We need a floor-standing six-axis robot arm for the integrators who build spot-welding and machine-tending cells in car plants. Their cells run three shifts, among weld spatter and cutting fluid, and a stopped robot stops a line. It has to carry 225 kg, centred 300 mm in front of the tool flange, plus 50 kg of customer equipment on the upper arm. Reach is 2.55 m from the base's turning axis to the wrist centre. It should turn a full circle, and also reach 1.6 m behind itself without turning the base. I want at least 80°/s on the three main axes and 100°/s on the three wrist axes, and positions repeated within 0.2 mm. Plan on 1,200 a year.

Plant hoists limit us to 2,100 kg, and the floor space is 1,250 mm long by 950 mm wide. The floor plates are already there: eight M24 bolts on a 400 mm radius, at 35, 58, 122 and 145° to each side of straight ahead. Tools bolt to ISO 9409-1-160-11-M12. It must be IP67 and work from 5 to 52 °C. It runs from our existing cabinet, which holds the servo drives: 400 V, 3.8 kW on average, through one size 24 B power connector and one 12-pole M23. The cabinet reads joint positions over RS-485, and they must survive a power cut. If somebody gets trapped, a fitter has to be able to free one joint at a time by hand.

We're a foundry and machine shop. We hob and harden our own gears, but we can't grind tooth flanks, so design around that.

## Design

**What the load asks of each joint**

I size for the payload at 305 mm from the flange. The flange is 200 mm from the wrist centre, so the load hangs 505 mm out and asks 225 × 9.81 × 0.505 = 1,115 N m of axes 4 and 5, or about 1,130 with the wrist's own weight. At full stretch it is 2.74 m in front of the shoulder: 6.0 kN m from the payload alone, and an estimated 13.7 kN m with the arms. The elbow sees about 5.4 kN m.

**Reaching over backwards**

Two layouts are open. A parallel linkage keeps the elbow motor low, but its links come into line before the upper arm can pass over the top. An open chain with a motor at each joint has no such limit, so I take that.

The shoulder is 320 mm forward and 780 mm up, the lower arm 1,075 mm long, and the upper arm 1,142 mm with a 200 mm rise. The lower arm leans to the right as it climbs, so the upper arm swings past its left side. With the shoulder at +85° the reach is 320 + 1,071 + 1,159 = 2,550 mm. At −65° the wrist reaches 1,814 mm behind the base axis.

**Carrying 13.7 kN m at the shoulder**

The largest reducer that suits the shoulder is rated at 7,000 N m, so the joint needs help. A counterweight that removes 7.8 kN m at 0.8 m weighs about 1,000 kg and breaks the mass limit. A gas cylinder's pull shifts by 17% between 5 and 52 °C (325/278 K), and it needs recharging.

Two nested steel springs in a rocking housing do the job. They pull on a 145 mm crank with 37 kN when the arm is upright and 64 kN at +85°. There they give 64 × 0.144 = 9.2 kN m. The motor is left with 5.9 kN m at most, or 6.2 with the extra 50 kg. The rod eye's smallest neck, 33 mm across, sees 64,000/855 = 75 MPa in tension.

The springs pull 195 mm to one side of the reducer's bearing, which is 12.5 kN m of tilt. With weight and swing added I estimate 23, and the reducer bears 15. So the hub also runs in a spherical roller bearing on its right side, in a bracket that is screwed down where the bearing puts it.

**Drives, axis by axis**

Axes 1 to 4 share a 32 N m servo motor, and axes 5 and 6 a 10 N m one.

- **Axis 1:** 203:1, 4,700 N m rated and 12,000 peak. Bringing the stretched payload to 100°/s in 0.6 s takes 2,100 kg m² × 2.9 = 6,100 N m, which leaves half the peak for the arm. The gearbox bears 34 kN m of tilt against about 16 at rest.
- **Axis 2:** 235:1, 6,280 N m rated against 6,200.
- **Axis 3:** 235:1, 5,500 N m at 10 rpm against 5,370.
- **Axis 4:** 49.5:1, 1,500 N m against 1,130.
- **Axis 5:** 171:1, 1,330 N m at 10 rpm against 1,130.
- **Axis 6:** 102:1, 600 N m, which holds the payload up to 270 mm off the flange axis.

The brakes hold 50 and 12 N m. The worst holding load at a motor is 6,200/235 = 26 N m on the large ones and 6.6 on axis 5.

A fixed stop on axis 1 would cost its own width in travel. A pin that the turning dog tips from one side of its pocket to the other lets the axis run to ±182°.

**Gears without ground flanks**

Bought cycloidal reducers carry five axes. Axis 4 needs an open centre for cables, so two spur stages turn a hollow tube. They run at 1.7 m/s or less. I case harden them and give each mesh 0.15 mm of backlash to absorb the warp. The first gears of axes 1 and 5 run at about 11 m/s, where warp would be heard and felt. The axis 1 pinion and the three axis 5 spur gears are therefore finish hobbed in tempered steel and nitrided, with no quench after the teeth are cut.

The wrist motors could sit behind the elbow and drive through nested shafts. That adds more unground gears and fills the tube. Two 9.7 kg motors in the wrist cost less than that.

**Castings and covers**

The large pieces are ductile iron, sand cast over cores, with 4 mm to machine on the faces. An aluminium lower arm of equal stiffness would need about 34 mm of wall where iron needs 14. That saves little weight and narrows the cable way.

Most shaped covers are gravity die cast aluminium. Four identical motor caps per robot make 4,800 a year, enough for a pressure die. The two large cable covers carry no load and are vacuum formed ABS. Shafts are turned, and cable brackets and flat covers are laser cut.

**Getting cables through six joints**

Six motors would bring 60 signal cores to a 12-pole plug. A board in the frame reads all the resolvers and answers over RS-485, and a battery keeps the turn counts. A second board has six brake-release buttons, each in its own well, 10 mm deep.

The plugs sit at the rear under a hood, because the 850 mm base leaves only 50 mm on each side. Through axis 1 the cores run loose and twist 460° per metre, where they bear 1,340 and the screened bus pair 490. Axis 4 twists the cables 355° per metre, against 365. At axis 5 those of motor 6 wind and unwind in a 650 mm coil.

**Building and servicing it**

The axis 1 gearbox goes on the base, then the frame, shoulder drive, lower arm and balancer. The springs are closed in a press and the eye is pinned with the arm upright. The upper arm and wrist are built on the bench and bolted on. The harness follows, then the covers and oil. Each motor is held by four screws, but the axis 5 motor comes out only after the wrist is taken off the tube. Each axis has zero marks. Motors, reducers, bearings, seals, mitre gears and connectors are bought.

**Check against the brief**

The model doesn't yet have the reducer that axis 4 needs: it still has both spur stages, with the elbow and springs sized for them.

- **Payload and the extra 50 kg:** not shown. With the spur stages on axis 4, estimated weights leave only 1 to 2% of continuous torque to spare on axes 2 and 3; to be worked out again at 52 °C and with the heavier reducer that replaces them. At 15 rpm axis 3's reducer is rated at 4,900 N m, less than full stretch asks, so long work there at full speed shortens its life. That life has to be worked out for the buyer's cycle, or a larger reducer fitted.
- **Reach:** met, 2,550 mm forward and 1,814 mm back.
- **Full circle:** met, ±180° in use.
- **Speed:** met by motor speed and ratio, 90°/s at the slowest main axis (3,600 × 6/235 = 92) and 120°/s at the slowest wrist axis. Lifting the full load at 90°/s can ask 6,200 × 1.57 = 9.7 kW of axis 2's 6.7 kW motor for a moment, so its torque curve is to be checked before release and speed under full load tested.
- **Repeatability of 0.2 mm:** missed where the load on axis 4 reverses. Its play is 4.5 arcmin, or 0.66 mm at 505 mm. To be tested elsewhere. As 0.2 mm at 505 mm is only 1.36 arcmin, a bought hollow cycloidal reducer with at most 1 arcmin, driven by a pinion as on axis 1, has to replace both spur stages before release. It makes the elbow bigger and heavier, so its room, the loads on axes 2 and 3 and the springs must then be worked out again, and the repeatability tested.
- **Mass:** met as drawn, with 1,850 kg estimated from the pieces against 2,100. That exceeds the budget of 1,750, and axis 4's new reducer has yet to be added.
- **Floor space:** met by the base, 1,136 × 850 mm of 1,250 × 950. The frame and balancer above it sweep wider as they turn.
- **Floor bolts, tool flange, connectors and RS-485:** met in size and type; the cabinet's pin layout has to be asked for.
- **IP67:** to be tested. The board cover has 292 mm between two screws on its front edge and relies on foam squeezed from 3 to 2 mm. If it leaks, that edge needs a third screw.
- **5 to 52 °C and 3.8 kW average:** to be tested.
- **Weld spatter and cutting fluid:** not shown. Spatter melts ABS, so the two cable covers need a metal shield; sleeves and seals need a test.
- **Positions kept in a power cut:** met for 2.6 Ah/0.1 A = 26 hours from full; longer shutdowns need a larger battery.
- **Joints freed one at a time:** met, by the buttons, while the cabinet supplies 24 V. A freed joint can drop under its load, and with an empty flange the springs can lift the lower arm (9.2 kN m against 13.7 − 6.0 = 7.7 at full stretch), so the arm must first be slung from a hoist and strapped down. In a power cut the battery in the frame doesn't feed the brakes, and somebody trapped would stay trapped. So each robot is to come with a portable 24 V battery of 2 Ah, not in the model yet, kept charged at the cell, that a fitter plugs into the M23 socket in place of the cabinet's lead to feed the buttons. Its plug feeds pin 1, takes the return from pins 6, 9 and 10, and leaves the rest open, so that only the button pressed frees a joint. The measuring board and one brake draw 1.5 A at most, which it gives for 2/1.5 = 1.3 hours.
- **Three-shift duty:** to be tested. The elbow cable loop bends more than is usual when axis 3 folds far back, and the wrist coil depends on how it is laid. Both need a life test. The fatigue of springs and rod eye between 37 and 64 kN, and the lives of reducers and bearings, must be worked out before release.
- **1,200 a year without flank grinding:** no flank is ground, but the foundry and machine hours for 1,200 aren't shown and have to be added up. The balancer housing's lid ring may hold some shrinkage between its screws, so first castings are to be sectioned. Some short machined edges stay sharp where a chamfer mill can't reach. Those can cut a fitter, so they are blunted with a file before assembly, which costs bench time.

design.py (build123d, millimetres) builds the pieces and their assembly, and ends with product, the parts list, where each made piece names the folder of its shop programs. Its other words: bodies: what moves as one, the first standing still; joins: how the copies of a body hold; joints: a tree, each at 0 in the pose drawn; loops: pins that close a linkage; couples: gears, screws, belts and cables; followers: pushed along until they touch; springs: their two ends; order: each copy with the way it comes from, and how far; show: about six seconds of the product at work; stands: false if it is held, hung or bolted down; mounted: what a wall, door or bench holds; pushed: stays until it is moved on; yearly: how many are made in a year; spec: the ratings, loads, sizes and flows of such a product; drives: what moves each axis; tools: tool points with their payload; harnesses: wires and cables with their ends, holds and runs, cut to length; tolerances: datums, sizes and fits that matter, by piece. Part 1 of 6:

FILE: design.py
"""Six-axis industrial robot, 225 kg at 2.55 m, with a spring balancer on axis 2."""
import math
from collections import namedtuple
from functools import cache

from build123d import *


# Each link has its own frame at its joint: X forward, Y to the robot's left, Z up, with all axes at zero.
X, Y, Z = Vector(1, 0, 0), Vector(0, 1, 0), Vector(0, 0, 1)
CUT, KEEP = Mode.SUBTRACT, Mode.INTERSECT
Holes = namedtuple("Holes", "name spots out d deep thread pitch tip", defaults=(0, 0, 0.36))  # spots: the mouths; thread: tapped length; tip: of the drill, in radii
Seat = namedtuple("Seat", "name spots out d deep core fit boss lead", defaults=(0, False, 0, True))  # spots: the floors; core: the cast hole; boss: what stays
Flat = namedtuple("Flat", "name corner far out deep r", defaults=(0,))  # a milled rectangle between two corners; r: of its corners, if it is walled in
Groove = namedtuple("Groove", "name spots out d deep wall")  # for a circlip, in a bore or journal of diameter wall; spots: its lower flank
Gear = namedtuple("Gear", "module teeth shift thin", defaults=(0, 0.1))  # thin: what each tooth gives up for backlash
Motor = namedtuple("Motor", "side flange length pitch screw spigot stator rotor stack shaft")
Reducer = namedtuple("Reducer", "flange_d body_d back flange front face out_d pilot case_pcd case_n case_m out_pcd out_m bore")
Bearing = namedtuple("Bearing", "bore outer width")
PITCH = {3: 0.5, 4: 0.7, 5: 0.8, 6: 1, 8: 1.25, 10: 1.5, 12: 1.75, 16: 2, 20: 2.5}
CLEAR = {3: 3.4, 4: 4.5, 5: 5.5, 6: 6.6, 8: 9, 10: 11, 12: 13.5, 16: 17.5}


def point(axis, u, v, level):
    """The point (u, v) of a plane square to an axis: (y, z) for "x", (x, z) for "y", (x, y) for "z"."""
    return Vector({"x": (level, u, v), "y": (u, level, v), "z": (u, v, level)}[axis])


def polar(r, angle, centre=(0, 0)):
    return centre[0] + r * math.cos(math.radians(angle)), centre[1] + r * math.sin(math.radians(angle))


def around(count, first=0):
    return [first + 360 * k / count for k in range(count)]


def spots(axis, level, places):
    return [point(axis, u, v, level) for u, v in places]


def ring(axis, level, pcd, angles, centre=(0, 0)):
    return spots(axis, level, [polar(pcd / 2, a, centre) for a in angles])


def square(axis, level, pitch, centre=(0, 0)):
    return ring(axis, level, pitch * math.sqrt(2), around(4, 45), centre)


def both(half):
    """An outline from its half on the +v side."""
    return [*half, *((u, -v, *r) for u, v, *r in reversed(half) if v)]


def oblong(u0, u1, v0, v1, r=0):
    return [(u0, v0, r), (u1, v0, r), (u1, v1, r), (u0, v1, r)]


def apart(a, b):
    return a.module * (a.teeth + b.teeth) / 2


def bearing_of(a, b):
    return math.degrees(math.atan2(b[1] - a[1], b[0] - a[0]))


# ---------------------------------------------------------------- axes
SHOULDER = (320, 780)
LOWER_ARM, ELBOW_RISE, FOREARM, HAND = 1075, 200, 1142, 200
POSE = {1: 0, 2: -48, 3: 65, 4: 0, 5: 0, 6: 0}
RANGE = {1: (-180, 180), 2: (-65, 85), 3: (-180, 70), 4: (-300, 300), 5: (-120, 120), 6: (-300, 300)}
SPEED = {1: 100, 2: 90, 3: 90, 4: 150, 5: 120, 6: 190}
STOCK, LIGHT_STOCK, DRAFT, LEAD_IN = 4, 2, 1.5, 0.8  # machining stock on iron and on aluminium
EDGE_BREAK = 0.4  # on the machined edges that a hand meets
SHEET, BRACKET_T, SHIM = 3, 6, 0.5
GASKET, GASKET_T, RIM_GAP, FOAM_T = 1, 1.2, 2, 3  # rubber and foam gaskets, squeezed and free
O_CORD, O_GROOVE = 3, 2.4

# ---------------------------------------------------------------- drives
MAIN = Motor(165, 18, 195, 130, 10, 130, 148, 103, 100, 40)  # axes 1 to 4
SMALL = Motor(115, 14, 170, 92, 8, 95, 98, 64, 80, 25)  # axes 5 and 6
MOTOR_CAP, CAP_WALL, CAP_PCD = 40, 3.5, 138
GROMMET, SOCKET_X, SOCKET_Y = 30, -30, 11
GLAND_M, EARTH_GLAND_M, GLAND_PITCH, GLAND_NECK, GLAND_H, INSERT_D, INSERT_L = 25, 12, 1.5, 7, 22, 19, 12  # cable glands EN 62444
CAP_GLAND = Vector(MAIN.side / 2 - 1.5, 0, 18)
RV2 = Reducer(395, 353, 15, 40, 135, 150, 300, 150, 374, 24, 12, 250, 16, 42)
RV3 = Reducer(325, 284, 65, 30, 62, 72, 250, 110, 304, 18, 12, 195, 16, 42)
RV5 = Reducer(221, 186, 8, 20, 62, 72, 150, 80, 204, 12, 8, 115, 10, 26)
RV6 = Reducer(183, 152, 30, 16, 28, 40, 134, 60, 168, 12, 8, 122, 8, 30)
RATIO = {1: 29, 2: 235, 3: 235, 5: 121, 6: 102}  # of the reducers alone
# No flank is ground
# So the fast, lightly loaded gears of axes 1 and 5 (650 MPa on the flanks at most) are never quenched: they are finish hobbed in tempered steel, and gas nitrided
# The slow gears of axis 4 (1.7 and 0.4 m/s) are crowned and case hardened, their seats are ground true to the pitch circle, and their backlash takes up what warp is left
PINION_1, WHEEL_1 = Gear(3, 20), Gear(3, 140)
PINION_4, WHEEL_4A, PINION_4B, WHEEL_4B = Gear(2, 13, 0.3, 0.07), Gear(2, 105, -0.3, 0.08), Gear(3, 15, 0.3, 0.07), Gear(3, 92, -0.3, 0.08)  # on fixed centres, 4.5 arcmin of play at the tube
MITRE, PINION_5, IDLER_5, WHEEL_5 = Gear(2.5, 24), Gear(2.5, 24), Gear(2.5, 73), Gear(2.5, 34)
SHANK_D, SHANK_L, SHAFT_OUT = 22, 38, 20  # a pinion's shank in a main motor's shaft
TIGHT, PRESS, PILOT_PLAY, BOND_GAP = 0.02, 0.04, 0.04, 0.2  # on the diameter: small bearings; large bearings, hubs and pins; registers; bonded seats
ALUMINIUM_PRESS = 0.07  # keeps a cup tight in a warm aluminium cover
LARGE_PLAY = 0.1  # base and frame are too large for the machining centre, so their widest registers are circle milled and have more play
DOWEL_D, DOWEL_WAY, WASHER_T = 8, 8.1, 1.6
PLUG_M, PLUG_PITCH, PLUG_SEAT, SPOT = 16, 1.5, 26, 1.5  # oil plugs DIN 908, and how deep their spot faces lie under the cast skin
EYE_THREADS = {12: (28, 23), 16: (36, 30), 20: (41, 33)}  # drilled and tapped lengths for eyebolts DIN 580, whose shanks are 20.5, 27 and 30 long
BUFFER_2_D, BUFFER_3_D, BUFFER_H = 60, 50, 25  # the loaded arm rests on them with 10 and 14 MPa at most
MARK_D, MARK_DEEP = 4, 1.5  # two dimples stand side by side when an axis is at zero

# ---------------------------------------------------------------- base
BASE_FRONT, BASE_REAR, BASE_HEEL, BASE_RIM, BASE_WALL = 406, -730, -650, 100, 22
BASE_PLAN = both([(BASE_FRONT, 215, 50), (190, 426, 36), (BASE_REAR - 30, 352)])
HOOD_TOP, HOOD_FRONT, HOOD_BROW, HOOD_ROOF = 215, -335, -395, 12
PEDESTAL_TOP, PEDESTAL_UNDER, PEDESTAL_PILOT, PEDESTAL_PCD, PEDESTAL_DOWEL = 228, 185, 200, 280, 10
FLOOR_HOLES = [polar(400, s * a) for a in (35, 58, 122, 145) for s in (1, -1)]  # for M24 floor bolts
FLOOR_SEAT = 88
BULKHEAD, BULKHEAD_Z = -560, 105  # the wall that takes the connector plate
PLATE_SCREWS = [(y, BULKHEAD_Z + z) for y in (-165, 0, 165) for z in (-62, 62)]
POWER_SOCKET_Y, SIGNAL_SOCKET_Y = 20, -100
POWER_SCREWS = [(POWER_SOCKET_Y + y, BULKHEAD_Z + z) for y in (-65, 65) for z in (-16, 16)]  # housing size 24 B
BOX_PLAN, BOX_RIM, BOX_FLANGE, BOX_WALL, BOX_BACK = oblong(-141, 113, BULKHEAD_Z - 45, BULKHEAD_Z + 45, 28), 19, 9, 5, -476  # closes the backs of both sockets
BOX_SCREWS = [(y, BULKHEAD_Z + z) for y, z in both([(-134, 0), (-104, 38), (-14, 38), (76, 38), (106, 0)])]
BUNDLES_Y, EARTH_Y, SEAL_T = (-32, 32), 76, 1
BARE_SPOT, EARTH_SEAT_D, EARTH_RING_T, EARTH_WASHER_T = 2.5, 30, 0.8, 0.7  # the seats of the earth and bonding screws lie so deep under the cast skin
BASE_EYE, BASE_EYE_Y = (HOOD_BROW + 22, 180), 381
BOTTOM_Z, BOTTOM_PCD, BOTTOM_ANGLES = 10, 436, around(6, 30)
SLEEVE_D, SLEEVE_BORE, SLEEVE_FOOT, SLEEVE_TOP = 125, 113, 191, 438
POST_AT, SYNC_ANGLE, SYNC_R, SYNC_SCREWS = (160, 385), 148, 303, (28, 48)
# A dog under the gearbox case tips the stop pin from one wall of its pocket to the other, so that axis 1 stops at 182 degrees each way
STOP_1_ANGLE, STOP_1_R, STOP_1_Z, STOP_1_LEAN, STOP_1_RIM, STOP_1_FACE = -45, 262, 138, 30, 57, 42
STOP_PIN_D, STOP_PIN_FOOT, STOP_PIN_TOP, STOP_PIVOT_D, STOP_PIVOT_L, STOP_SLEEVE_D, STOP_SLEEVE_L, DOG_W = 40, -22, 144, 20, 80, 56, 58, 40

# ---------------------------------------------------------------- axis 1 gearbox and frame
RING_D, RING_NECK, RING_LOW, RING_TOP, RING_RIBS, RING_PCD, RING_PILOT = 600, 240, 290, 385, 24, 550, 470
DECK, DECK_R, DECK_SEAT, GEAR_ROOM = 440, 315, 420, 418
DECK_ANGLES = [45, 135, *range(180, 361, 15)]
MOTOR_1, PLATFORM, PLATFORM_Y = (0, apart(PINION_1, WHEEL_1)), 455, 352
CHEEK_IN, WALL_OUT, CHEEK_OUT, CHEEK_R, PLATE_2_Y, MOTOR_2_Y = 50, 120, 145, 250, 165, 172
RV2_Y = 125
RIGHT_IN, RIGHT_OUT, RIGHT_FRONT, WALL_REAR = -310, -385, 130, -235
BAY, BAY_FLOOR, POST_SEAT = oblong(-195, 100, 464, 736, 10), -329, -326  # the room for the boards, whose rear wall keeps the threads of the trunnion bracket blind
BAY_SCREWS = [(x, z) for x in (-218, -55, 116) for z in (454, 746)] + [(-218, 600)]
BAY_ENTRIES = (605, 545)
GUARD_SCREWS = [(62, 776), (88, 780), (114, 786)]
STOP_2_R, STOP_2_TIP, STOP_2_LUG, STOP_2_Y = 224, 258, 70, 12
# The lower arm runs on both sides of the balancer's pull: in the reducer, and in a bearing that floats in a bracket on the right wall
# That bearing takes up to 60 kN, and leaves the reducer 1.4 kN m of tilt at rest and 6 at the peak of axis 1, where it bears 15
SHOULDER_BEARING, SHOULDER_BEARING_Y, SUPPORT_R = Bearing(100, 150, 37), -283, 96
SUPPORT_X, SUPPORT_FOOT, SUPPORT_IN, SUPPORT_WEB, SUPPORT_OUT, SUPPORT_LOW, SUPPORT_TOP = 142, 26, -282, -321, -352, 572, 812
SUPPORT_SCREWS = [(-337, z) for z in range(596, 789, 48)]

# ---------------------------------------------------------------- balancer (origin between the trunnions, X along the rod)
TRUNNION, BALANCER_Y, CRANK = (-320, 655), -130, 145
CAN_R, CAN_BORE_R, CAN_REAR, CAN_FRONT, CAN_FLOOR = 172, 160, -160, 395, 370
TRUNNION_D, TRUNNION_ROOT, TRUNNION_END, BRACKET_W, BRACKET_FOOT, BRACKET_PITCH = 70, 185, 225, 56, 28, 160
LID_T, LID_PCD, LID_ANGLES = 10, 356, [a + s for a in around(3) for s in (-12, 12)]
DOME_PCD, GUIDE_PCD, GUIDE_D, GUIDE_FACE, GUIDE_END = 170, 170, 130, 410, 230
ROD_D, ROD_REAR, ROD_FRONT, ROD_PCD = 60, -130, 425, 36  # with the lower arm upright
# The springs pull 37 kN with the lower arm upright and 64 kN at 85 degrees. Of up to 13.7 kN m on axis 2, with the payload 305 in front of the flange,
# they leave 5.9 at most (at 30 degrees), and 6.2 with 50 kg more on the upper arm.
OUTER_SPRING, INNER_SPRING = (308, 36, 6.5, 685, -133), (228, 26, 9.25, 720, -123)  # outside, wire, coils, free length, seat on the piston
EYE_BEARING, EYE_R, EYE_W, SLOT_W, EYE_TIGHT = Bearing(45, 100, 42), 65, 60, 70, 0.06
CRANK_ANGLE = bearing_of(SHOULDER, TRUNNION) % 360
PIN = polar(CRANK, CRANK_ANGLE)
EYE_X = math.dist(SHOULDER, TRUNNION) - CRANK
PIN_NOW = polar(CRANK, CRANK_ANGLE - POSE[2], SHOULDER)
FULL_STROKE = math.dist(TRUNNION, polar(CRANK, CRANK_ANGLE - RANGE[2][1], SHOULDER)) - EYE_X
STROKE_NOW, TILT_NOW = math.dist(TRUNNION, PIN_NOW) - EYE_X, bearing_of(TRUNNION, PIN_NOW)

# ---------------------------------------------------------------- lower arm
# height, rear, front, inner side, outer side, radius of the rear and of the front edges, narrowing toward the outer side
ARM_ROWS = [(0, -165, 172, -36, -246, 30, 50, 3), (110, -125, 200, -34, -248, 30, 55, 3), (200, -52, 210, -32, -250, 30, 60, 3), (280, -37, 211, -32, -256, 30, 62, 3),
            (380, -60, 198, -42, -278, 30, 62, 3), (480, -91, 183, -84, -312, 30, 62, 3), (620, -130, 167, -165, -356, 30, 62, 3), (780, -161, 163, -240, -378, 30, 58, 3),
            (960, -186, 174, -258, -379, 30, 50, 6), (LOWER_ARM, -190, 188, -258, -378, 30, 40, 56)]
ARM_WALL = 14
HUB_R, HUB_FACE, HUB_WEB, HUB_OUT, HUB_BORE_R, HUB_PCD = 185, RV2_Y - RV2.face, -55, -255, 155, 344
HUB_ANGLES = [CRANK_ANGLE + g + 15 * k for g in around(3, 60) for k in range(-2, 3)]
HUB_PILOT, HUB_PLAY, HUB_FLANGE_T, HUB_JOURNAL_END, HUB_CABLE_WAY = 316, 0.1, 12, -329, 76
HUB_FLANGE_ANGLES = around(12, CRANK_ANGLE + 15)[1:-1]
PIN_HEAD, PIN_TIP, PIN_PCD = -203, -58, 66
RV3_Y, MOTOR_3_Y = -210, -112
HEAD_R, HEAD_RIM, HEAD_FACE, HEAD_WEB, HEAD_OUT, HEAD_PCD = 197, -244, RV3_Y - RV3.face, -312, -385, 248
HEAD_ANGLES = [g + 18 * k for g in around(3, 30) for k in range(-2, 3)]
STOP_3_R, STOP_3_LUG, STOP_3_Y, MARK_3_ANGLE = 224, 235, -226, 185

# ---------------------------------------------------------------- elbow housing and axis 4
AXIS_4, MOTOR_4, MOTOR_4_X = (0, ELBOW_RISE), (212, 150), -100
CASE_WALL, CASE_FLOOR, CASE_SPLIT, CASE_BACK, NOSE = -128, -145, -210, -280, 222
CASE_PLAN = [(-168, 30, 110), (130, 22, 200), (298, 56, 50), (298, 292, 70), (200, 392, 90), (70, 390, 200), (-168, 340, 160)]
CASE_SCREWS = [(-157, 190), (-129, 68), (20, 36), (165, 41), (286, 100), (286, 262), (168, 380), (45, 373), (-112, 314)]
CASE_DOWELS = [(287, 180), (-50, 38)]
SPAN_4 = math.dist(AXIS_4, MOTOR_4)
LAYSHAFT = polar(apart(PINION_4B, WHEEL_4B), bearing_of(AXIS_4, MOTOR_4) + math.degrees(math.acos(
    (apart(PINION_4B, WHEEL_4B) ** 2 + SPAN_4 ** 2 - apart(PINION_4, WHEEL_4A) ** 2) / (2 * apart(PINION_4B, WHEEL_4B) * SPAN_4))), AXIS_4)
FRONT_BEARING, REAR_BEARING, LAY_BEARING = Bearing(160, 220, 38), Bearing(130, 180, 32), Bearing(30, 55, 17)
FRONT_BEARING_X, REAR_BEARING_X, LAY_REAR_X, LAY_BOSS_X = 165, -140, -266, -250
CUP_W, CUP_BORE, CUP_ANGLE, CONE_RIBS = 13, 44.4, 16, (38, 43.6)  # the layshaft's bearings, ISO 355 4CC, whose cups and cones are fitted apart
LAY_FRONT_X = -125  # the front cup lies so deep that its cone slips in under the tube wheel
TIP_BEARING, TIP_BEARING_X = Bearing(20, 28, 16), -259  # carries the far end of the axis 4 pinion
TUBE_REAR, TUBE_FRONT, TUBE_R, TUBE_FLANGE_R, TUBE_FLANGE, TUBE_PILOT, TUBE_PCD, WHEEL_PCD = -150, 645, 92, 118, 20, 180, 212, 102
TUBE_SEAL_D, TUBE_PAD, TUBE_COVER_H, TUBE_POSTS = 190, 100, 33, [(352, 0), (570, 0)]
SNOUT_D, GUIDE_4_PCD, GUIDE_4_H = 60, 172, 24

# ---------------------------------------------------------------- wrist (origin at the wrist centre)
FORK_REAR, FORK_R, FORK_GAP, FORK_FLOOR, FORK_LEFT, FORK_RIGHT = TUBE_FRONT - FOREARM, 129, 99, -205, 122, -160
RV5_Y, TILT_LEFT, TILT_REAR, TILT_FRONT = -158, 95, -80, 140
TILT_RIGHT = RV5_Y + RV5.face
IDLER_X = -apart(IDLER_5, WHEEL_5)
CROSS_X = IDLER_X - apart(PINION_5, IDLER_5)
MOTOR_5_X, MOTOR_6_X, MITRE_BACK, MITRE_BORE = -320, 80, 50, 19
MITRE_SEAT = MITRE_BACK + SHIM  # a shim behind each mitre gear sets the mesh
SMALL_SHOULDER = MOTOR_5_X - CROSS_X + MITRE_SEAT
TRAIN_Y, TRAIN_W = -170, 16
CROSS_BEARING, IDLER_BEARING, PIVOT_BEARING = Bearing(35, 72, 17), Bearing(20, 47, 14), Bearing(100, 140, 20)  # the two that run fast have C4 clearance, as both their rings are pressed
CROSS_SEAT, CROSS_OUTER = -62, FORK_RIGHT + SHIM + CROSS_BEARING.width
PIVOT_PCD, PIVOT_PILOT, PIVOT_PLAY = 83, 66, 0.6  # the pivot centres on its bearing before its screws are tightened
PIVOT_HEAD, PIVOT_BORE, TILT_RING = FORK_LEFT + 4, 58, 134  # an O-ring of this bore lies round the tilt screws
TILT_PLUG_X, TILT_PLUG_Z, MARK_5_ANGLE, MARK_6_ANGLE = 95, 80, 10, 14.5
SIDE_PLAN = both([(FORK_R, FORK_R, FORK_R), (-40, FORK_R, 60), (-70, 121, 60), (-265, 121, 60), (-350, 0, 50)])
SIDE_SCREWS = both([polar(120, 20), polar(120, 70), (-100, 112), (-230, 112), (-330, 0)])
SIDE_H = 37
SHELL_PLAN = both([(124, 122, 118), (-395, 112, 90), (-494, 45, 34)])
SHELL_H, SHELL_WALL, SHELL_POSTS = 53, 3, both([(-85, 68), (-350, 60)])
BACK_PLAN, BACK_H = oblong(TILT_RIGHT + 2, TILT_LEFT - 2, -79, 79, 22), 44
BACK_SCREWS = [(-45, -71), (-45, 71), (55, -71), (55, 71), (-74, 0)]
DAMPER_Z, DAMPER_PITCH = 104, 100
FLANGE_D, FLANGE_PCD, FLANGE_RECESS = 200, 160, 100  # ISO 9409-1-160-11-M12
PAYLOAD, PAYLOAD_OUT = 225, 305

# ---------------------------------------------------------------- boards and cable holds
BOARD_T = 1.6
SMB_AT, SMB_SIZE, SMB_POST = (-127, 573), (120, 190), 10
BRAKE_AT, BRAKE_SIZE, BRAKE_POST = (-5, 702), (170, 50), 50
SMB_HOLES = [(x, y) for x in (-54, 36) for y in (-89, 0, 89)]
SMB_PLUGS = {plug: 24 * (k - 3) for k, plug in enumerate((1, 2, 7, 3, 4, 5, 6))}
SUPPLY_PIN = 11  # of the controller's plug; it is open in the six motor sockets, which that plug also fits
LINK_PLUG, BATTERY_PLUG, PEG_IN, PEG_ASIDE, BRAKE_OHMS = -24, 18, 4.7, {10: 3.85, 12: 5.35}, 27
BRAKE_HOLES = [(x, y) for x in (-79, 9, 79) for y in (-19, 19)]
BUTTONS = [(-41 + 20 * k, 0) for k in range(6)]
BATTERY_AT, BATTERY_PITCH = (40, 652), 76
BAY_INLET, INLET_D = (60, 488), 22
CLAMP_H, CLAMP_PITCH, TIE_H = 40, 40, 10
GUARD_BOSS, NUT_PLATE_T = 21, 4
ARM_BUNDLE, BUNDLE, TWO_LEADS, MOTOR_LEAD, TWO_SIGNALS, WRIST_LEADS, WRIST_LEAD = 22, 20, 18, 14, 11, 14, 11  # across the bundles
CORE_BUNDLES = (12, 10)  # across the loose cores that turn with axis 1
CABLE_BUSH = (36, 12, 28)  # outside, length and bore: the wrist cables twist freely in it
POWER_BORE, SIGNAL_BORE, BUS_BORE = 8.4, 5.4, 7.1  # each cable has a bore of its own in a sealing grommet, 0.1 under its size
MOTOR_BORES = {"m": (3.6, 0, POWER_BORE), "r": (-5, 0, SIGNAL_BORE)}
INLET_BORES = {1: (0, -5, SIGNAL_BORE), 2: (0, 5, SIGNAL_BORE)}
BAY_BORES = {3: (-6, -6, SIGNAL_BORE), 4: (-6, 6, SIGNAL_BORE), 5: (6, -6, SIGNAL_BORE), 6: (6, 6, SIGNAL_BORE)}


# ================================================================ sketches and features
def corners(outline):
    """Each corner (u, v, radius) of an outline as the start, middle and end of its arc; a negative radius is a chamfer."""
    out = []
    for before, (u, v, *r), after in zip(outline[-1:] + outline[:-1], outline, outline[1:] + outline[:1]):
        here = Vector(u, v)
        if not r or not r[0]:
            out.append([here])
            continue
        a, b = (Vector(*before[:2]) - here).normalized(), (Vector(*after[:2]) - here).normalized()
        if r[0] < 0:
            out.append([here - a * r[0], here - b * r[0]])
            continue
        half = math.radians(a.get_angle(b)) / 2
        out.append([here + a * (r[0] / math.tan(half)), here + (a + b).normalized() * (r[0] / math.sin(half) - r[0]), here + b * (r[0] / math.tan(half))])
    return out


def rim(outline, lay):
    edges, arcs = [], [[lay(p.X, p.Y) for p in c] for c in corners(outline)]
    for arc, following in zip(arcs, arcs[1:] + arcs[:1]):
        if len(arc) == 3:
            edges.append(Edge.make_three_point_arc(*arc))
        elif len(arc) == 2:
            edges.append(Edge.make_line(*arc))
        if (following[0] - arc[-1]).length > 1e-6:
            edges.append(Edge.make_line(arc[-1], following[0]))
    return Wire(edges)


def sketch(outline, axis, level):
    """A closed outline of lines and tangent arcs, on the plane square to an axis."""
    return Face(rim(outline, lambda u, v: point(axis, u, v, level)))


def winding(outline):
    return 1 if sum(a[0] * b[1] - a[1] * b[0] for a, b in zip(outline, outline[1:] + outline[:1])) > 0 else -1


def inset(outline, by):
    """The outline moved inward, with its radii following."""
    turn, out = winding(outline), []
    for before, (u, v, *r), after in zip(outline[-1:] + outline[:-1], outline, outline[1:] + outline[:1]):
        a, b = (Vector(u, v) - Vector(*before[:2])).normalized(), (Vector(*after[:2]) - Vector(u, v)).normalized()
        p = Vector(u, v) + Z.cross(a + b) * (turn * by / (1 + a.dot(b)))
        out.append((p.X, p.Y, max(r[0] - by * turn * math.copysign(1, a.cross(b).Z), 1) if r and r[0] else 0))
    return out


def disc(r, centre=(0, 0)):
    return oblong(centre[0] - r, centre[0] + r, centre[1] - r, centre[1] + r, r)


def slab(outline, axis, start, end, edge=0, foot=0, draft=0):
    """An outline extruded along an axis from start to end, with draft, and its edges rounded at the end (edge) and at the start (foot)."""
    plane = Plane(point(axis, 0, 0, start), point(axis, 1, 0, 0), point(axis, 0, 0, math.copysign(1, end - start)))
    flat = [(u, v * plane.y_dir.dot(point(axis, 0, 1, 0)), *r) for u, v, *r in outline]
    with BuildPart() as part:
        extrude(sketch(flat[::winding(flat)], "z", 0), abs(end - start), taper=draft)
        for radius, side in ((edge, -1), (foot, 0)):
            if radius:
                fillet(part.faces().sort_by(Axis.Z)[side].edges(), radius)
    return plane.location * part.part


def turned(profile, axis="z", centre=(0, 0)):
    """A half section (radius, level, corner radius) revolved about an axis through centre."""
    with BuildPart() as part:
        revolve(Face(rim(profile, lambda r, h: point(axis, centre[0] + r, centre[1], h))), Axis(point(axis, *centre, 0), point(axis, 0, 0, 1)))
    return part.part


def drum(d, start, end, axis="z", centre=(0, 0), bore=0, edge=0):
    return turned([(bore / 2, start), (d / 2, start), (d / 2, end, edge), (bore / 2, end)], axis, centre)


def lofted(sections, axis, ruled=False):
    with BuildPart() as part:
        loft([sketch(outline, axis, level) for level, outline in sections], ruled=ruled)
    return part.part


def facing(at, out, along=None, turn=0):
    """The place of a part whose own Z points out; its X lies along X where it can."""
    return Plane(at, along or (Y if abs(Vector(out).X) > 0.99 else X - out * out.X), out).location * Rot(0, 0, turn)


def tap_drill(holes):
    return round(holes.d - (holes.pitch or PITCH[holes.d]), 1)


def cutter(cut):
    """The room that a hole, seat, groove or flat takes out."""
    if isinstance(cut, Flat):
        ends = list(zip(cut.corner, Vector(cut.far) + cut.out * cut.deep))
        box = Solid.make_box(*(abs(b - a) for a, b in ends), Plane([min(e) for e in ends]))
        return [box.fillet(cut.r, box.edges().filter_by(Axis((0, 0, 0), cut.out))) if cut.r else box]
    r = cut.d / 2
    if isinstance(cut, Holes) and cut.thread:
        core = tap_drill(cut) / 2
        steps = [(r, -cut.thread), (core, -cut.thread), (core, -cut.deep), (0, -cut.deep - cut.tip * core)] if cut.thread < cut.deep else [(r, -cut.deep), (0, -cut.deep)]
        profile = [(0, 2), (r, 2), *steps]
    elif isinstance(cut, Holes):
        profile = [(0, 2), (r, 2), (r, -cut.deep), (0, -cut.deep - cut.tip * r)]
    elif isinstance(cut, Groove):
        profile = oblong(r, cut.wall / 2 + math.copysign(1, cut.wall - cut.d), 0, cut.deep)
    elif cut.boss:
        b = cut.boss / 2
        profile = [(b, 0), (r, 0), (r, cut.deep), (b - LEAD_IN, cut.deep), (b, cut.deep - LEAD_IN)]
    else:
        profile = [(0, 0), (r, 0), *([(r, cut.deep - LEAD_IN), (r + LEAD_IN, cut.deep)] if cut.fit and cut.lead else [(r, cut.deep)]), (0, cut.deep)]
    tool = turned(profile).solid()
    return [facing(at, cut.out) * tool for at in cut.spots]


def machine(cuts):
    for cut in cuts:
        if not isinstance(cut, Holes):
            add(cutter(cut), mode=CUT)
    if holes := [tool for cut in cuts if isinstance(cut, Holes) for tool in cutter(cut)]:
        add(holes, mode=CUT)


def named(cuts, name):
    """The places of the screws or plugs that belong to a set of holes or seats."""
    return [facing(at, cut.out) for cut in cuts if cut.name == name for at in cut.spots]


def z_of(place):
    return Plane(place).z_dir


def clamp_holes(place):
    return Holes("cable clamp screws", [(place * Pos(0, s * CLAMP_PITCH / 2)).position for s in (1, -1)], z_of(place), 6, 17, 13)


def tie_hole(place):
    return Holes("tie mount screw", [place.position], z_of(place), 5, 13, 10)


def plug_cuts(faces, out, wall):
    """Oil plugs through a cast wall, each on a spot face for its sealing ring."""
    seats = [at - out * SPOT for at in faces]
    return [Seat("oil plug seats", seats, out, PLUG_SEAT, SPOT + 1), Holes("oil plugs", seats, out, PLUG_M, wall, wall, PLUG_PITCH)]


def eyebolt_cuts(at, out, d, boss):
    return [Seat("eyebolt seat", [at], out, boss + 2, STOCK), Holes("lifting thread", [at], out, d, *EYE_THREADS[d])]


def zero_dimple(at, out):
    return Holes("zero mark", [at], out, MARK_D, MARK_DEEP, tip=0.6)


def rim_dimple(r, angle, y, centre=(0, 0)):
    return zero_dimple(point("y", *polar(r, angle, centre), y), point("y", *polar(1, angle), 0))


def eased(rows, count):
    """Rows at even steps, on smooth curves that pass through the given ones and never overshoot them."""
    rates = [[(v - u) / (b[0] - a[0]) for u, v in zip(a, b)] for a, b in zip(rows, rows[1:])]
    slopes = [rates[0], *([2 * p * q / (p + q) if p * q > 0 else 0 for p, q in zip(a, b)] for a, b in zip(rates, rates[1:])), rates[-1]]
    out = []
    for i in range(count):
        s = rows[0][0] + i * (rows[-1][0] - rows[0][0]) / (count - 1)
        k = max(j for j in range(len(rows) - 1) if rows[j][0] <= s)
        h = rows[k + 1][0] - rows[k][0]
        t = (s - rows[k][0]) / h
        out.append([(1 + 2 * t) * (1 - t) ** 2 * a + t * (1 - t) ** 2 * h * p + t * t * (3 - 2 * t) * b + t * t * (t - 1) * h * q
                    for a, b, p, q in zip(rows[k], rows[k + 1], slopes[k], slopes[k + 1])])
    return out


def tip_r(gear):
    return gear.module * (gear.teeth / 2 + 1 + gear.shift)


def flank(gear):
    """(radius, half angle of the tooth) up a 20 degree involute flank: first along the root fillet that the hob leaves, then along the involute."""
    m, alpha = gear.module, math.radians(20)
    r, nose = m * gear.teeth / 2, 0.25 * m
    sunk = m * (1.25 - gear.shift) - nose
    aside = m * (math.pi / 4 + 1.25 * math.tan(alpha)) + nose * math.tan(math.pi / 4 - alpha / 2) - gear.thin / 2
    root = []
    for slope in map(math.radians, (90, 55, 33, 20)):
        u, v = sunk / math.tan(slope) + nose * math.cos(slope), r - sunk - nose * math.sin(slope)
        root.append((math.hypot(u, v), math.degrees((aside + sunk / math.tan(slope)) / r - math.atan2(u, v))))
    involute = lambda a: math.tan(a) - a
    thick = m * (math.pi / 2 + 2 * gear.shift * math.tan(alpha)) - gear.thin
    radii = [root[-1][0] + (tip_r(gear) - root[-1][0]) * f for f in (0.15, 0.4, 0.7, 1)]
    return root + [(q, math.degrees(thick / (2 * r) + involute(alpha) - involute(math.acos(r * math.cos(alpha) / q)))) for q in radii]


def teeth(gear, level):
    """The outline of a spur gear, with a tooth on X."""
    side, edges, step = flank(gear), [], 360 / gear.teeth
    at = lambda r, a: Vector(*polar(r, a), level)
    (root, foot), (tip, land) = side[0], side[-1]
    for a in around(gear.teeth):
        edges += [Edge.make_spline([at(r, a - h) for r, h in side]), Edge.make_three_point_arc(at(tip, a - land), at(tip, a), at(tip, a + land)),
                  Edge.make_spline([at(r, a + h) for r, h in side[::-1]]), Edge.make_three_point_arc(at(root, a + foot), at(root, a + step / 2), at(root, a + step - foot))]
    return Wire(edges)


def meshed(driver, turn, follower, toward):
    """How far the follower is turned to mesh with a driver that is turned so; toward: from the driver to the follower."""
    return toward + 180 + 180 / follower.teeth - (turn - toward) * driver.teeth / follower.teeth


def swung(outline, angle, centre=(0, 0)):
    return [(*polar(math.hypot(u, v), bearing_of((0, 0), (u, v)) + angle, centre), *r) for u, v, *r in outline]


def buffer_seats(r, angle, y, centre=(0, 0)):
    """The two faces of a stop lug that take its buffers."""
    return [(point("y", *swung([(r, s * LUG_HALF)], angle, centre)[0], y), point("y", *polar(s, angle + 90), 0)) for s in (1, -1)]


LUG_HALF, OVERTRAVEL = 22, 1.5
REACH = LUG_HALF + BUFFER_H


# ================================================================ base
BASE_CLAMP_X = -390
BASE_CLAMPS = [facing(Vector(BASE_CLAMP_X, y, 128), -Z) for y in BUNDLES_Y]
# The earth ring's spot face is kept free of paint and coated with contact grease; it runs out at the pad's rear edge, so that the ring lies flat
EARTH = facing(Vector(BASE_CLAMP_X - 8, EARTH_Y, BASE_CLAMPS[0].position.Z + BARE_SPOT), -Z)
HOOD_SIDE = Pos(BASE_PLAN[2]) * Rot(0, 0, bearing_of(BASE_PLAN[2], BASE_PLAN[1])) * Rot(DRAFT - 90, 0, 0)
BONDING_SEAT, BONDING_SEAT_D = (HOOD_SIDE * Pos(186, -70)).position - Y * BARE_SPOT, 20  # a spot face, kept free of paint
STOP_1 = Rot(0, 0, STOP_1_ANGLE) * Pos(STOP_1_R, 0, STOP_1_Z)


@cache
def base_outside():
    with BuildPart() as part:
        add(slab(inset(BASE_PLAN, -0.1), "z", -STOCK, HOOD_TOP, draft=DRAFT))
        extrude(sketch([(500, BASE_RIM), (HOOD_FRONT, BASE_RIM, 25), (HOOD_BROW, HOOD_TOP, 30), (HOOD_BROW - 60, HOOD_TOP), (HOOD_BROW - 60, 300), (500, 300)], "y", 0), 500, both=True, mode=CUT)
        top = [f for f in part.faces() if f.normal_at().Z > 0.3]
        fillet([e for f in top for e in f.edges() if sum(e in g.edges() for g in top) == 1 and e.center().X > BASE_REAR], 14)
        extrude(sketch([(BASE_REAR, HOOD_TOP + 1), (BASE_REAR, HOOD_TOP - 16), (BASE_HEEL, -STOCK), (-900, -STOCK), (-900, HOOD_TOP + 1)], "y", 0), 500, both=True, mode=CUT)
        add(turned([(0, 90), (385, 90), (385, 99), (228, 140, 25), (216, 170, 20), (188, 205, 20), (186, PEDESTAL_TOP + STOCK), (0, PEDESTAL_TOP + STOCK)]))
        add(slab([(-135, 90), (-105, 165, 25), (105, 165, 25), (135, 90)], "x", HOOD_BROW, -170))  # cable tunnel
        for s in (1, -1):
            add(drum(62, s * (BASE_EYE_Y - 52), s * (BASE_EYE_Y + STOCK), "y", BASE_EYE, edge=6))  # lifting eyes
            add(slab(oblong(HOOD_FRONT - 40, HOOD_FRONT + 20, s * 290, s * 344, 8), "z", BASE_RIM - 10, 168, edge=5, draft=3))  # buttresses in front of them
            add(slab([(-150, s * 290), (-140, s * 376, 24), (118, s * 394, 24), (128, s * 290)], "z", BASE_RIM - 10, 122, edge=6, draft=8))  # raised fields between the floor bolts
        add(drum(56, 80, BASE_RIM + 4 + STOCK, centre=POST_AT))
        add(slab(swung(oblong(SYNC_R - 62, SYNC_R + 6, -26, 26, 8), SYNC_ANGLE), "z", 100, 142 + STOCK, draft=5))
        add(STOP_1 * slab(oblong(-90, STOP_1_FACE + 1, -78, 78, 14), "z", -38, STOP_1_RIM, edge=6, draft=DRAFT))
    return part.part


@cache
def base_room():
    plan, lean = inset(BASE_PLAN, BASE_WALL), math.radians(STOP_1_LEAN)
    wall = [(STOP_PIN_D / 2 / math.cos(lean) + max(z, 14) * math.tan(lean), z) for z in (-50, 14, STOP_1_RIM + 1)]
    with BuildPart() as part:
        add(slab(plan, "z", -STOCK, HOOD_TOP - HOOD_ROOF, draft=DRAFT))
        extrude(sketch([(500, BASE_RIM - 20), (HOOD_FRONT - 14, BASE_RIM - 20, 30), (HOOD_BROW - 24, HOOD_TOP), (500, HOOD_TOP)], "y", 0), 500, both=True, mode=CUT)
        add(turned([(0, 60), (370, 60), (370, 79), (228, 118), (0, 118)]))
        for hole in FLOOR_HOLES:
            add(drum(96, -STOCK, 130, centre=hole), mode=CUT)
            add(slab(swung(oblong(215, 400, -9, 9), bearing_of((0, 0), hole)), "z", 14, 130), mode=CUT)  # ribs
            add(drum(20, -STOCK, 130, centre=hole))
        add(drum(44, 58, 130, centre=POST_AT), mode=CUT)
        add([drum(48, s * (BASE_EYE_Y - 50), s * BASE_EYE_Y, "y", BASE_EYE) for s in (1, -1)], mode=CUT)
        add(drum(464, BOTTOM_Z - STOCK, 130), mode=CUT)
        add(turned([(0, 0), (204, 0), (198, 110, 40), (168, 165, 20), (168, PEDESTAL_UNDER - STOCK, 6), (58, PEDESTAL_UNDER - STOCK), (58, PEDESTAL_TOP + STOCK), (0, PEDESTAL_TOP + STOCK)]))
        add(slab([(-100, 0), (-100, 100), (-88, 148, 15), (88, 148, 15), (100, 100), (100, 0)], "x", HOOD_BROW - 30, -120))
        add(slab(oblong(BASE_CLAMP_X - 24, BASE_CLAMP_X + 24, -70, 104, 8), "z", HOOD_TOP, BASE_CLAMPS[0].position.Z, draft=3), mode=CUT)
        add(slab(oblong(-400, 400, 6, HOOD_TOP), "x", BULKHEAD, BULKHEAD + 18), mode=CUT)
        add(slab(oblong(-150, 150, BULKHEAD_Z - 48, BULKHEAD_Z + 48, 20), "x", BULKHEAD - 5, BULKHEAD + 25))
        add(STOP_1 * slab([*wall, *((-y, z) for y, z in reversed(wall))], "x", -STOP_PIN_D / 2 - 1, STOP_PIN_D / 2 + 1))  # open below, so that it drains
    return part.part


BASE_CUTS = [
    Flat("sole", (BASE_HEEL - 20, -430, 0), (BASE_FRONT + 5, 430, 0), -Z, STOCK),
    Seat("bottom plate seat", [Z * BOTTOM_Z], -Z, 470, STOCK, 396),
    Seat("gearbox screw seats", ring("z", PEDESTAL_UNDER, PEDESTAL_PCD, around(18)), -Z, 26, STOCK + 1),
    Holes("bottom plate screws", ring("z", BOTTOM_Z, BOTTOM_PCD, BOTTOM_ANGLES), -Z, 6, 18, 14),
    *map(clamp_holes, BASE_CLAMPS),
    Seat("earth screw seat", [EARTH.position], -Z, EARTH_SEAT_D, STOCK),
    Holes("earth screw", [EARTH.position], -Z, 6, 18, 14),
    Seat("gearbox face", [Z * PEDESTAL_TOP], Z, 380, STOCK, 110),
    Seat("gearbox pilot", [Z * (PEDESTAL_TOP - 7)], Z, PEDESTAL_PILOT, 7, 110, True),
    Seat("sleeve bore", [Z * SLEEVE_FOOT], Z, SLEEVE_D + BOND_GAP, PEDESTAL_TOP - 7 - SLEEVE_FOOT, 116, True),
    Seat("floor bolt seats", spots("z", FLOOR_SEAT, FLOOR_HOLES), Z, 50, 55),
    Seat("post seat", spots("z", BASE_RIM + 4, [POST_AT]), Z, 60, STOCK),
    Seat("zero mark seat", ring("z", 142, 2 * SYNC_R - 56, [SYNC_ANGLE]), Z, 82, 25),
    Holes("floor bolts", spots("z", FLOOR_SEAT, FLOOR_HOLES), Z, 25, FLOOR_SEAT + 1),
    Holes("gearbox screws", ring("z", PEDESTAL_TOP, PEDESTAL_PCD, around(18)), Z, CLEAR[16], PEDESTAL_TOP - PEDESTAL_UNDER + 1),
    Holes("gearbox dowel, reamed", ring("z", PEDESTAL_TOP, PEDESTAL_PCD, [PEDESTAL_DOWEL]), Z, DOWEL_D, 14),
    Holes("stop pivot, reamed", [(STOP_1 * Pos(STOP_1_FACE, 0)).position], Vector(*polar(1, STOP_1_ANGLE)), STOP_PIVOT_D, STOP_PIVOT_L + 3, tip=0.6),
    Seat("bonding screw seat", [BONDING_SEAT], Y, BONDING_SEAT_D, STOCK),
    Holes("bonding screw", [BONDING_SEAT], Y, 8, 16, 14),
    Holes("post thread", spots("z", BASE_RIM + 4, [POST_AT]), Z, 16, 34, 26),
    Holes("zero mark screws", spots("z", 142, [polar(SYNC_R - r, SYNC_ANGLE) for r in SYNC_SCREWS]), Z, 6, 18, 14),
    Holes("connector plate screws", spots("x", BULKHEAD, PLATE_SCREWS), -X, 6, 19, 19),
    *[cut for s in (1, -1) for cut in eyebolt_cuts(point("y", *BASE_EYE, s * BASE_EYE_Y), Y * s, 20, 62)],
    *[Holes("earth and guide threads", [Vector(20, s * 411, 50)], Y * s, 12, 24, 24) for s in (1, -1)],
]


def cast_and_machined(outside, room, cuts):
    with BuildPart() as part:
        add(outside)
        add(room, mode=CUT)
        machine(cuts)
    return part.part


def make_base():
    return cast_and_machined(base_outside(), base_room(), BASE_CUTS)


# ================================================================ frame
STOPS_2 = [(STOP_2_LUG - RANGE[2][0] + OVERTRAVEL, 1), (STOP_2_LUG - RANGE[2][1] - OVERTRAVEL, -1)]
FRAME_BRACKET_X, FRAME_BRACKET_SCREWS = 250, [(280, 462), (330, 462), (305, 504)]
FRAME_EYE, FRAME_PAD_ANGLE = (222, 1052), 77
FRAME_WINDOW = oblong(-132, -10, DECK + 4, 524, 20)  # for the cables of motors 1 and 2
CHEEK_RIB = [(280, RING_TOP + 5, 12), (364, RING_TOP + 5, 22), (520, 640, 14), (488, 660, 14), (344, DECK - 10, 20), (280, DECK - 10)]  # stiffens the cheek's front edge
FORK_PAD_Y = WALL_OUT + 24
DECK_CLAMP = facing(Vector(*polar(235, -38), DECK), Z, Vector(*polar(1, -38)))
DECK_TIES = [facing(Vector(-122, 228, DECK), Z, Y), facing(Vector(70, 340, DECK - 2), Z), facing(Vector(-100, -90, DECK), Z, -Y), facing(Vector(50, -220, DECK), Z, Vector(1, -2))]


def on_bay(centre, places, level=POST_SEAT):
    return spots("y", level, [(centre[0] + x, centre[1] + y) for x, y in places])

@cache
def frame_outside():
    wall = [(-285, 420), (-285, 450), (WALL_REAR + 6, 500, 70), (WALL_REAR + 6, 764, 24), (30, 770, 70), (120, 880), (420, 880), polar(CHEEK_R - 3, -31, SHOULDER), (368, RING_TOP + 3, 22), (200, RING_TOP + 3), (200, 420)]
    with BuildPart() as part:
        add(turned([(0, RING_TOP - STOCK), (DECK_R, RING_TOP - STOCK), (DECK_R - 2, DECK, 18), (0, DECK)]))
        add(slab(wall, "y", CHEEK_IN, WALL_OUT, edge=16, draft=DRAFT))
        add(turned([(0, CHEEK_IN), (CHEEK_R, CHEEK_IN), (CHEEK_R - 3, 126, 26), (204, CHEEK_OUT - 2), (204, CHEEK_OUT + STOCK), (0, CHEEK_OUT + STOCK)], "y", SHOULDER))
        add(slab([(WALL_OUT - 20, DECK - 10), (WALL_OUT - 20, DECK + 52), (WALL_OUT - 0.5, DECK + 52), (WALL_OUT + 2, DECK + 2, 40), (WALL_OUT + 52, DECK - 0.5), (WALL_OUT + 52, DECK - 10)], "x", -232, 232))
        add(slab([(CHEEK_IN + 10, DECK - 10), (CHEEK_IN + 10, DECK + 34), (CHEEK_IN + 0.5, DECK + 34), (CHEEK_IN - 1, DECK + 1, 28), (CHEEK_IN - 34, DECK - 0.5), (CHEEK_IN - 34, DECK - 10)], "x", 0, 296))  # root of the cheek
        add(slab(CHEEK_RIB, "y", CHEEK_IN + 10, STOP_2_Y - 22, edge=8, draft=DRAFT))
        add(slab([(-190, 150), (-114, PLATFORM_Y + 3, 20), (170, PLATFORM_Y + 3, 20), (250, 130)], "z", RING_TOP + 3, DECK - 2, edge=8))
        add(slab(oblong(-92, 92, MOTOR_1[1] - 86, MOTOR_1[1] + 92, 14), "z", DECK - 10, PLATFORM + STOCK))
        add(slab([(-172, 755, 12), (-62, 755, 12), (-62, 590, 25), (-115, 545, 25), (-172, 590, 25)], "y", WALL_OUT - 20, WALL_OUT + 18, edge=8, draft=3))  # fork pocket pad
        add(slab(oblong(-110, -70, 600, 748, 8), "y", WALL_OUT, FORK_PAD_Y, edge=3, draft=3))
        add(slab(swung([(225, -60), (322, -30, 28), (322, 30, 28), (225, 60)], bearing_of(SHOULDER, FRAME_EYE), SHOULDER), "y", 72, 108, 6, 6))  # lifting eye
        add(slab(swung([(225, -50), (272, -24, 12), (272, 24, 12), (225, 50)], FRAME_PAD_ANGLE, SHOULDER), "y", 72, 112, 6, 6))  # calibration pad
        for angle, s in STOPS_2:
            add(slab(swung(oblong(194, 252, s * REACH, s * (REACH + 45), 5), angle, SHOULDER), "y", CHEEK_IN + 30, STOP_2_Y - BUFFER_2_D / 2))
        add(slab([(-225, -200), (-225, RIGHT_OUT + 8, 20), (RIGHT_FRONT + 30, RIGHT_OUT + 8, 20), (235, -190)], "z", RING_TOP + 3, DECK - 2, edge=8))
        add(slab([(WALL_REAR + 6, 425), (WALL_REAR + 6, 760, 16), (-70, 760, 100), (RIGHT_FRONT, 812, 16), (RIGHT_FRONT, 425)], "y", RIGHT_OUT - STOCK, RIGHT_IN, edge=10))
        add(slab([(74, RIGHT_IN - 2), (104, SUPPORT_IN, 10), (SUPPORT_X - 1, SUPPORT_IN), (SUPPORT_X - 1, SUPPORT_OUT), (74, SUPPORT_OUT)], "z", DECK - 10, SUPPORT_TOP))  # post for the shoulder bracket
        add(slab(oblong(SUPPORT_OUT, SUPPORT_IN, SUPPORT_LOW, SUPPORT_TOP), "x", SUPPORT_X - 10, SUPPORT_X + STOCK))
        for y in (CHEEK_IN + 4, RIGHT_IN - 66):
            add(slab(oblong(y, y + 62, TRUNNION[1] - 102, TRUNNION[1] + 102, 8), "x", WALL_REAR + 30, WALL_REAR - STOCK))
        for x in (-130, 0, 125):
            add(slab(oblong(x - 26, x + 26, RING_TOP + 6, DECK - 6, 6), "y", RIGHT_OUT + 30, RIGHT_OUT - STOCK))
        for x in (-85, 125):
            add(drum(44, PLATFORM_Y - 30, PLATFORM_Y + 10, "y", (x, 412), edge=4))
        add(slab(swung(oblong(DECK_R - 25, DECK_R + 4, -35, 35, 5), -168), "z", RING_TOP + 3, DECK - 6))  # pads at the rear of the deck
        add(slab(oblong(-288, -250, RING_TOP + 6, DECK - 6, 6), "x", -210, -231))
    return part.part


@cache
def frame_room():
    with BuildPart() as part:
        add(drum(RING_PILOT - 2 * STOCK, RING_TOP - STOCK, GEAR_ROOM, edge=4))
        add(drum(130, RING_TOP, DECK + 40))
        add(slab(disc(21, (270, 80)), "z", RING_TOP - STOCK, RING_TOP + 22, edge=10, draft=3))  # cores out the root of the cheek
        add(drum(80, RING_TOP - STOCK, PLATFORM + STOCK, centre=MOTOR_1))
        add(drum(RV2.body_d - 2 * STOCK, CHEEK_IN, CHEEK_OUT, "y", SHOULDER))
        add(drum(RV2.flange_d - 2 * STOCK, RV2_Y - RV2.flange + STOCK, CHEEK_OUT + STOCK, "y", SHOULDER))
        add(slab([(-185, 560, 20), (-185, 730, 20), (60, 730, 20), (120, 560, 20)], "y", CHEEK_IN, CHEEK_IN + 45, edge=10))
        add(slab(FRAME_WINDOW, "y", CHEEK_IN, WALL_OUT + 32))
        add(slab(BAY, "y", RIGHT_OUT - STOCK, BAY_FLOOR, edge=5))
    return part.part


FRAME_CUTS = [
    Seat("gearbox face", [Z * RING_TOP], -Z, 2 * DECK_R + 6, STOCK, RING_PILOT - 14),
    Seat("gearbox pilot", [Z * (RING_TOP + 7)], -Z, RING_PILOT, 7, RING_PILOT - 2 * STOCK, True),
    Seat("sleeve seal seat", [Z * (GEAR_ROOM + 13)], -Z, 150, 13, 130, True),
    Flat("motor 1 face", (-104, MOTOR_1[1] - 88, PLATFORM), (104, MOTOR_1[1] + 104, PLATFORM), Z, STOCK),
    Seat("motor 1 spigot", spots("z", PLATFORM - 6, [MOTOR_1]), Z, MAIN.spigot, 6, 80, True),
    Seat("gearbox screw seats", ring("z", DECK_SEAT, RING_PCD, DECK_ANGLES), Z, 28, DECK - DECK_SEAT + 1),
    Holes("gearbox screws", ring("z", DECK_SEAT, RING_PCD, DECK_ANGLES), Z, CLEAR[16], DECK_SEAT - RING_TOP + 1),
    Holes("motor 1 screws", square("z", PLATFORM, MAIN.pitch, MOTOR_1), Z, 10, 26, 20),
    *plug_cuts([Vector(-180, 0, DECK)], Z, DECK - GEAR_ROOM),
    clamp_holes(DECK_CLAMP),
    *map(tie_hole, DECK_TIES),
    Seat("motor plate face", spots("y", CHEEK_OUT, [SHOULDER]), Y, 414, STOCK, RV2.flange_d - 14),
    Seat("reducer flange seat", spots("y", RV2_Y - RV2.flange, [SHOULDER]), Y, RV2.flange_d, CHEEK_OUT - RV2_Y + RV2.flange, RV2.body_d - 2 * STOCK, True),
    Seat("reducer body bore", spots("y", CHEEK_IN - 1, [SHOULDER]), Y, RV2.body_d + 1, RV2_Y - RV2.flange - CHEEK_IN + 1, RV2.body_d - 2 * STOCK),
    Holes("reducer screws", ring("y", RV2_Y - RV2.flange, RV2.case_pcd, around(RV2.case_n), SHOULDER), Y, 12, 29, 24),
    Holes("fork pocket threads", spots("y", FORK_PAD_Y, [(-90, z) for z in (625, 675, 725)]), Y, 16, 30, 24),
    Holes("fork pocket threads", spots("y", PLATFORM_Y + 10, [(-85, 412), (125, 412)]), Y, 16, 32, 25),
    Holes("cable bracket screws", spots("y", WALL_OUT, FRAME_BRACKET_SCREWS), Y, 6, 17, 13),
    Holes("lifting eye", spots("y", 108, [FRAME_EYE]), Y, 25, 38),
    Holes("calibration pin, reamed", ring("y", 112, 516, [FRAME_PAD_ANGLE - 3, FRAME_PAD_ANGLE + 3], SHOULDER), Y, DOWEL_D, 14),
    rim_dimple(CHEEK_R, STOP_2_LUG, CHEEK_IN + 8, SHOULDER),
    Flat("board cover face", (WALL_REAR - 20, RIGHT_OUT, RING_TOP - 10), (RIGHT_FRONT + 40, RIGHT_OUT, 825), -Y, STOCK),
    *[Flat("cable entry", (85, RIGHT_OUT + GROMMET, z - GROMMET / 2), (RIGHT_FRONT + 15, RIGHT_OUT + GROMMET, z + GROMMET / 2), -Y, GROMMET) for z in BAY_ENTRIES],
    Holes("board cover screws", spots("y", RIGHT_OUT, BAY_SCREWS), -Y, 6, 18, 14),
    Seat("board post seats", on_bay(SMB_AT, SMB_HOLES) + on_bay(BRAKE_AT, BRAKE_HOLES), -Y, 16, POST_SEAT - BAY_FLOOR + 1),
    Holes("board posts", on_bay(SMB_AT, SMB_HOLES) + on_bay(BRAKE_AT, BRAKE_HOLES), -Y, 3, 10, 8),
    Holes("battery screws", on_bay(BATTERY_AT, [(s * BATTERY_PITCH / 2, 0) for s in (1, -1)], BAY_FLOOR), -Y, 5, 12, 10),
    Holes("signal cable inlet", spots("y", BAY_FLOOR, [BAY_INLET]), -Y, INLET_D, RIGHT_IN - BAY_FLOOR + 1),
    Holes("cable guard screws", spots("y", RIGHT_OUT, GUARD_SCREWS), -Y, 8, 24, 19),
    *[Flat("trunnion bracket face", (WALL_REAR, y - 45, TRUNNION[1] - 115), (WALL_REAR, y + 45, TRUNNION[1] + 115), -X, STOCK) for y in (CHEEK_IN + 35, RIGHT_IN - 35)],
    Holes("trunnion bracket screws", spots("x", WALL_REAR, [(y, TRUNNION[1] + s * BRACKET_PITCH / 2) for y in (CHEEK_IN + 35, RIGHT_IN - 35) for s in (1, -1)]), -X, 16, 32, 26),
    Flat("shoulder bracket face", (SUPPORT_X, SUPPORT_IN + 1, SUPPORT_LOW - 5), (SUPPORT_X + 22, SUPPORT_IN + 1, SUPPORT_TOP + 5), -Y, SUPPORT_IN + 1 - SUPPORT_OUT),
    Holes("shoulder bracket screws", spots("x", SUPPORT_X, SUPPORT_SCREWS), X, 16, 34, 28),
]


def make_frame():
    return cast_and_machined(frame_outside(), frame_room(), FRAME_CUTS)


@cache
def support_outside():
    """Its lower edge leaves the eye pin free to be drawn when the lower arm lies back on its stop."""
    heel, toe = SUPPORT_X - STOCK, SUPPORT_X + SUPPORT_FOOT + STOCK
    front, under, over = SHOULDER[0] + SUPPORT_R, SHOULDER[1] - SUPPORT_R, SHOULDER[1] + SUPPORT_R
    web = [(heel + 8, SUPPORT_LOW + 4), (toe, SUPPORT_LOW + 4, 12), (246, under, 30), (front, under, SUPPORT_R - 1), (front, over, SUPPORT_R - 1), (295, over, SUPPORT_R), (toe - 6, SUPPORT_TOP - 4), (heel + 8, SUPPORT_TOP - 4)]
    with BuildPart() as part:
        add(slab(web, "y", SUPPORT_IN + STOCK, SUPPORT_WEB, edge=3, draft=DRAFT))
        add(slab(oblong(heel, toe, SUPPORT_LOW, SUPPORT_TOP, 6), "y", SUPPORT_IN + STOCK, SUPPORT_OUT, edge=2, draft=1))
    return part.part


@cache
def support_room():
    return slab(disc(SHOULDER_BEARING.outer / 2 - STOCK, SHOULDER), "y", SUPPORT_WEB, SUPPORT_IN + STOCK, draft=DRAFT)
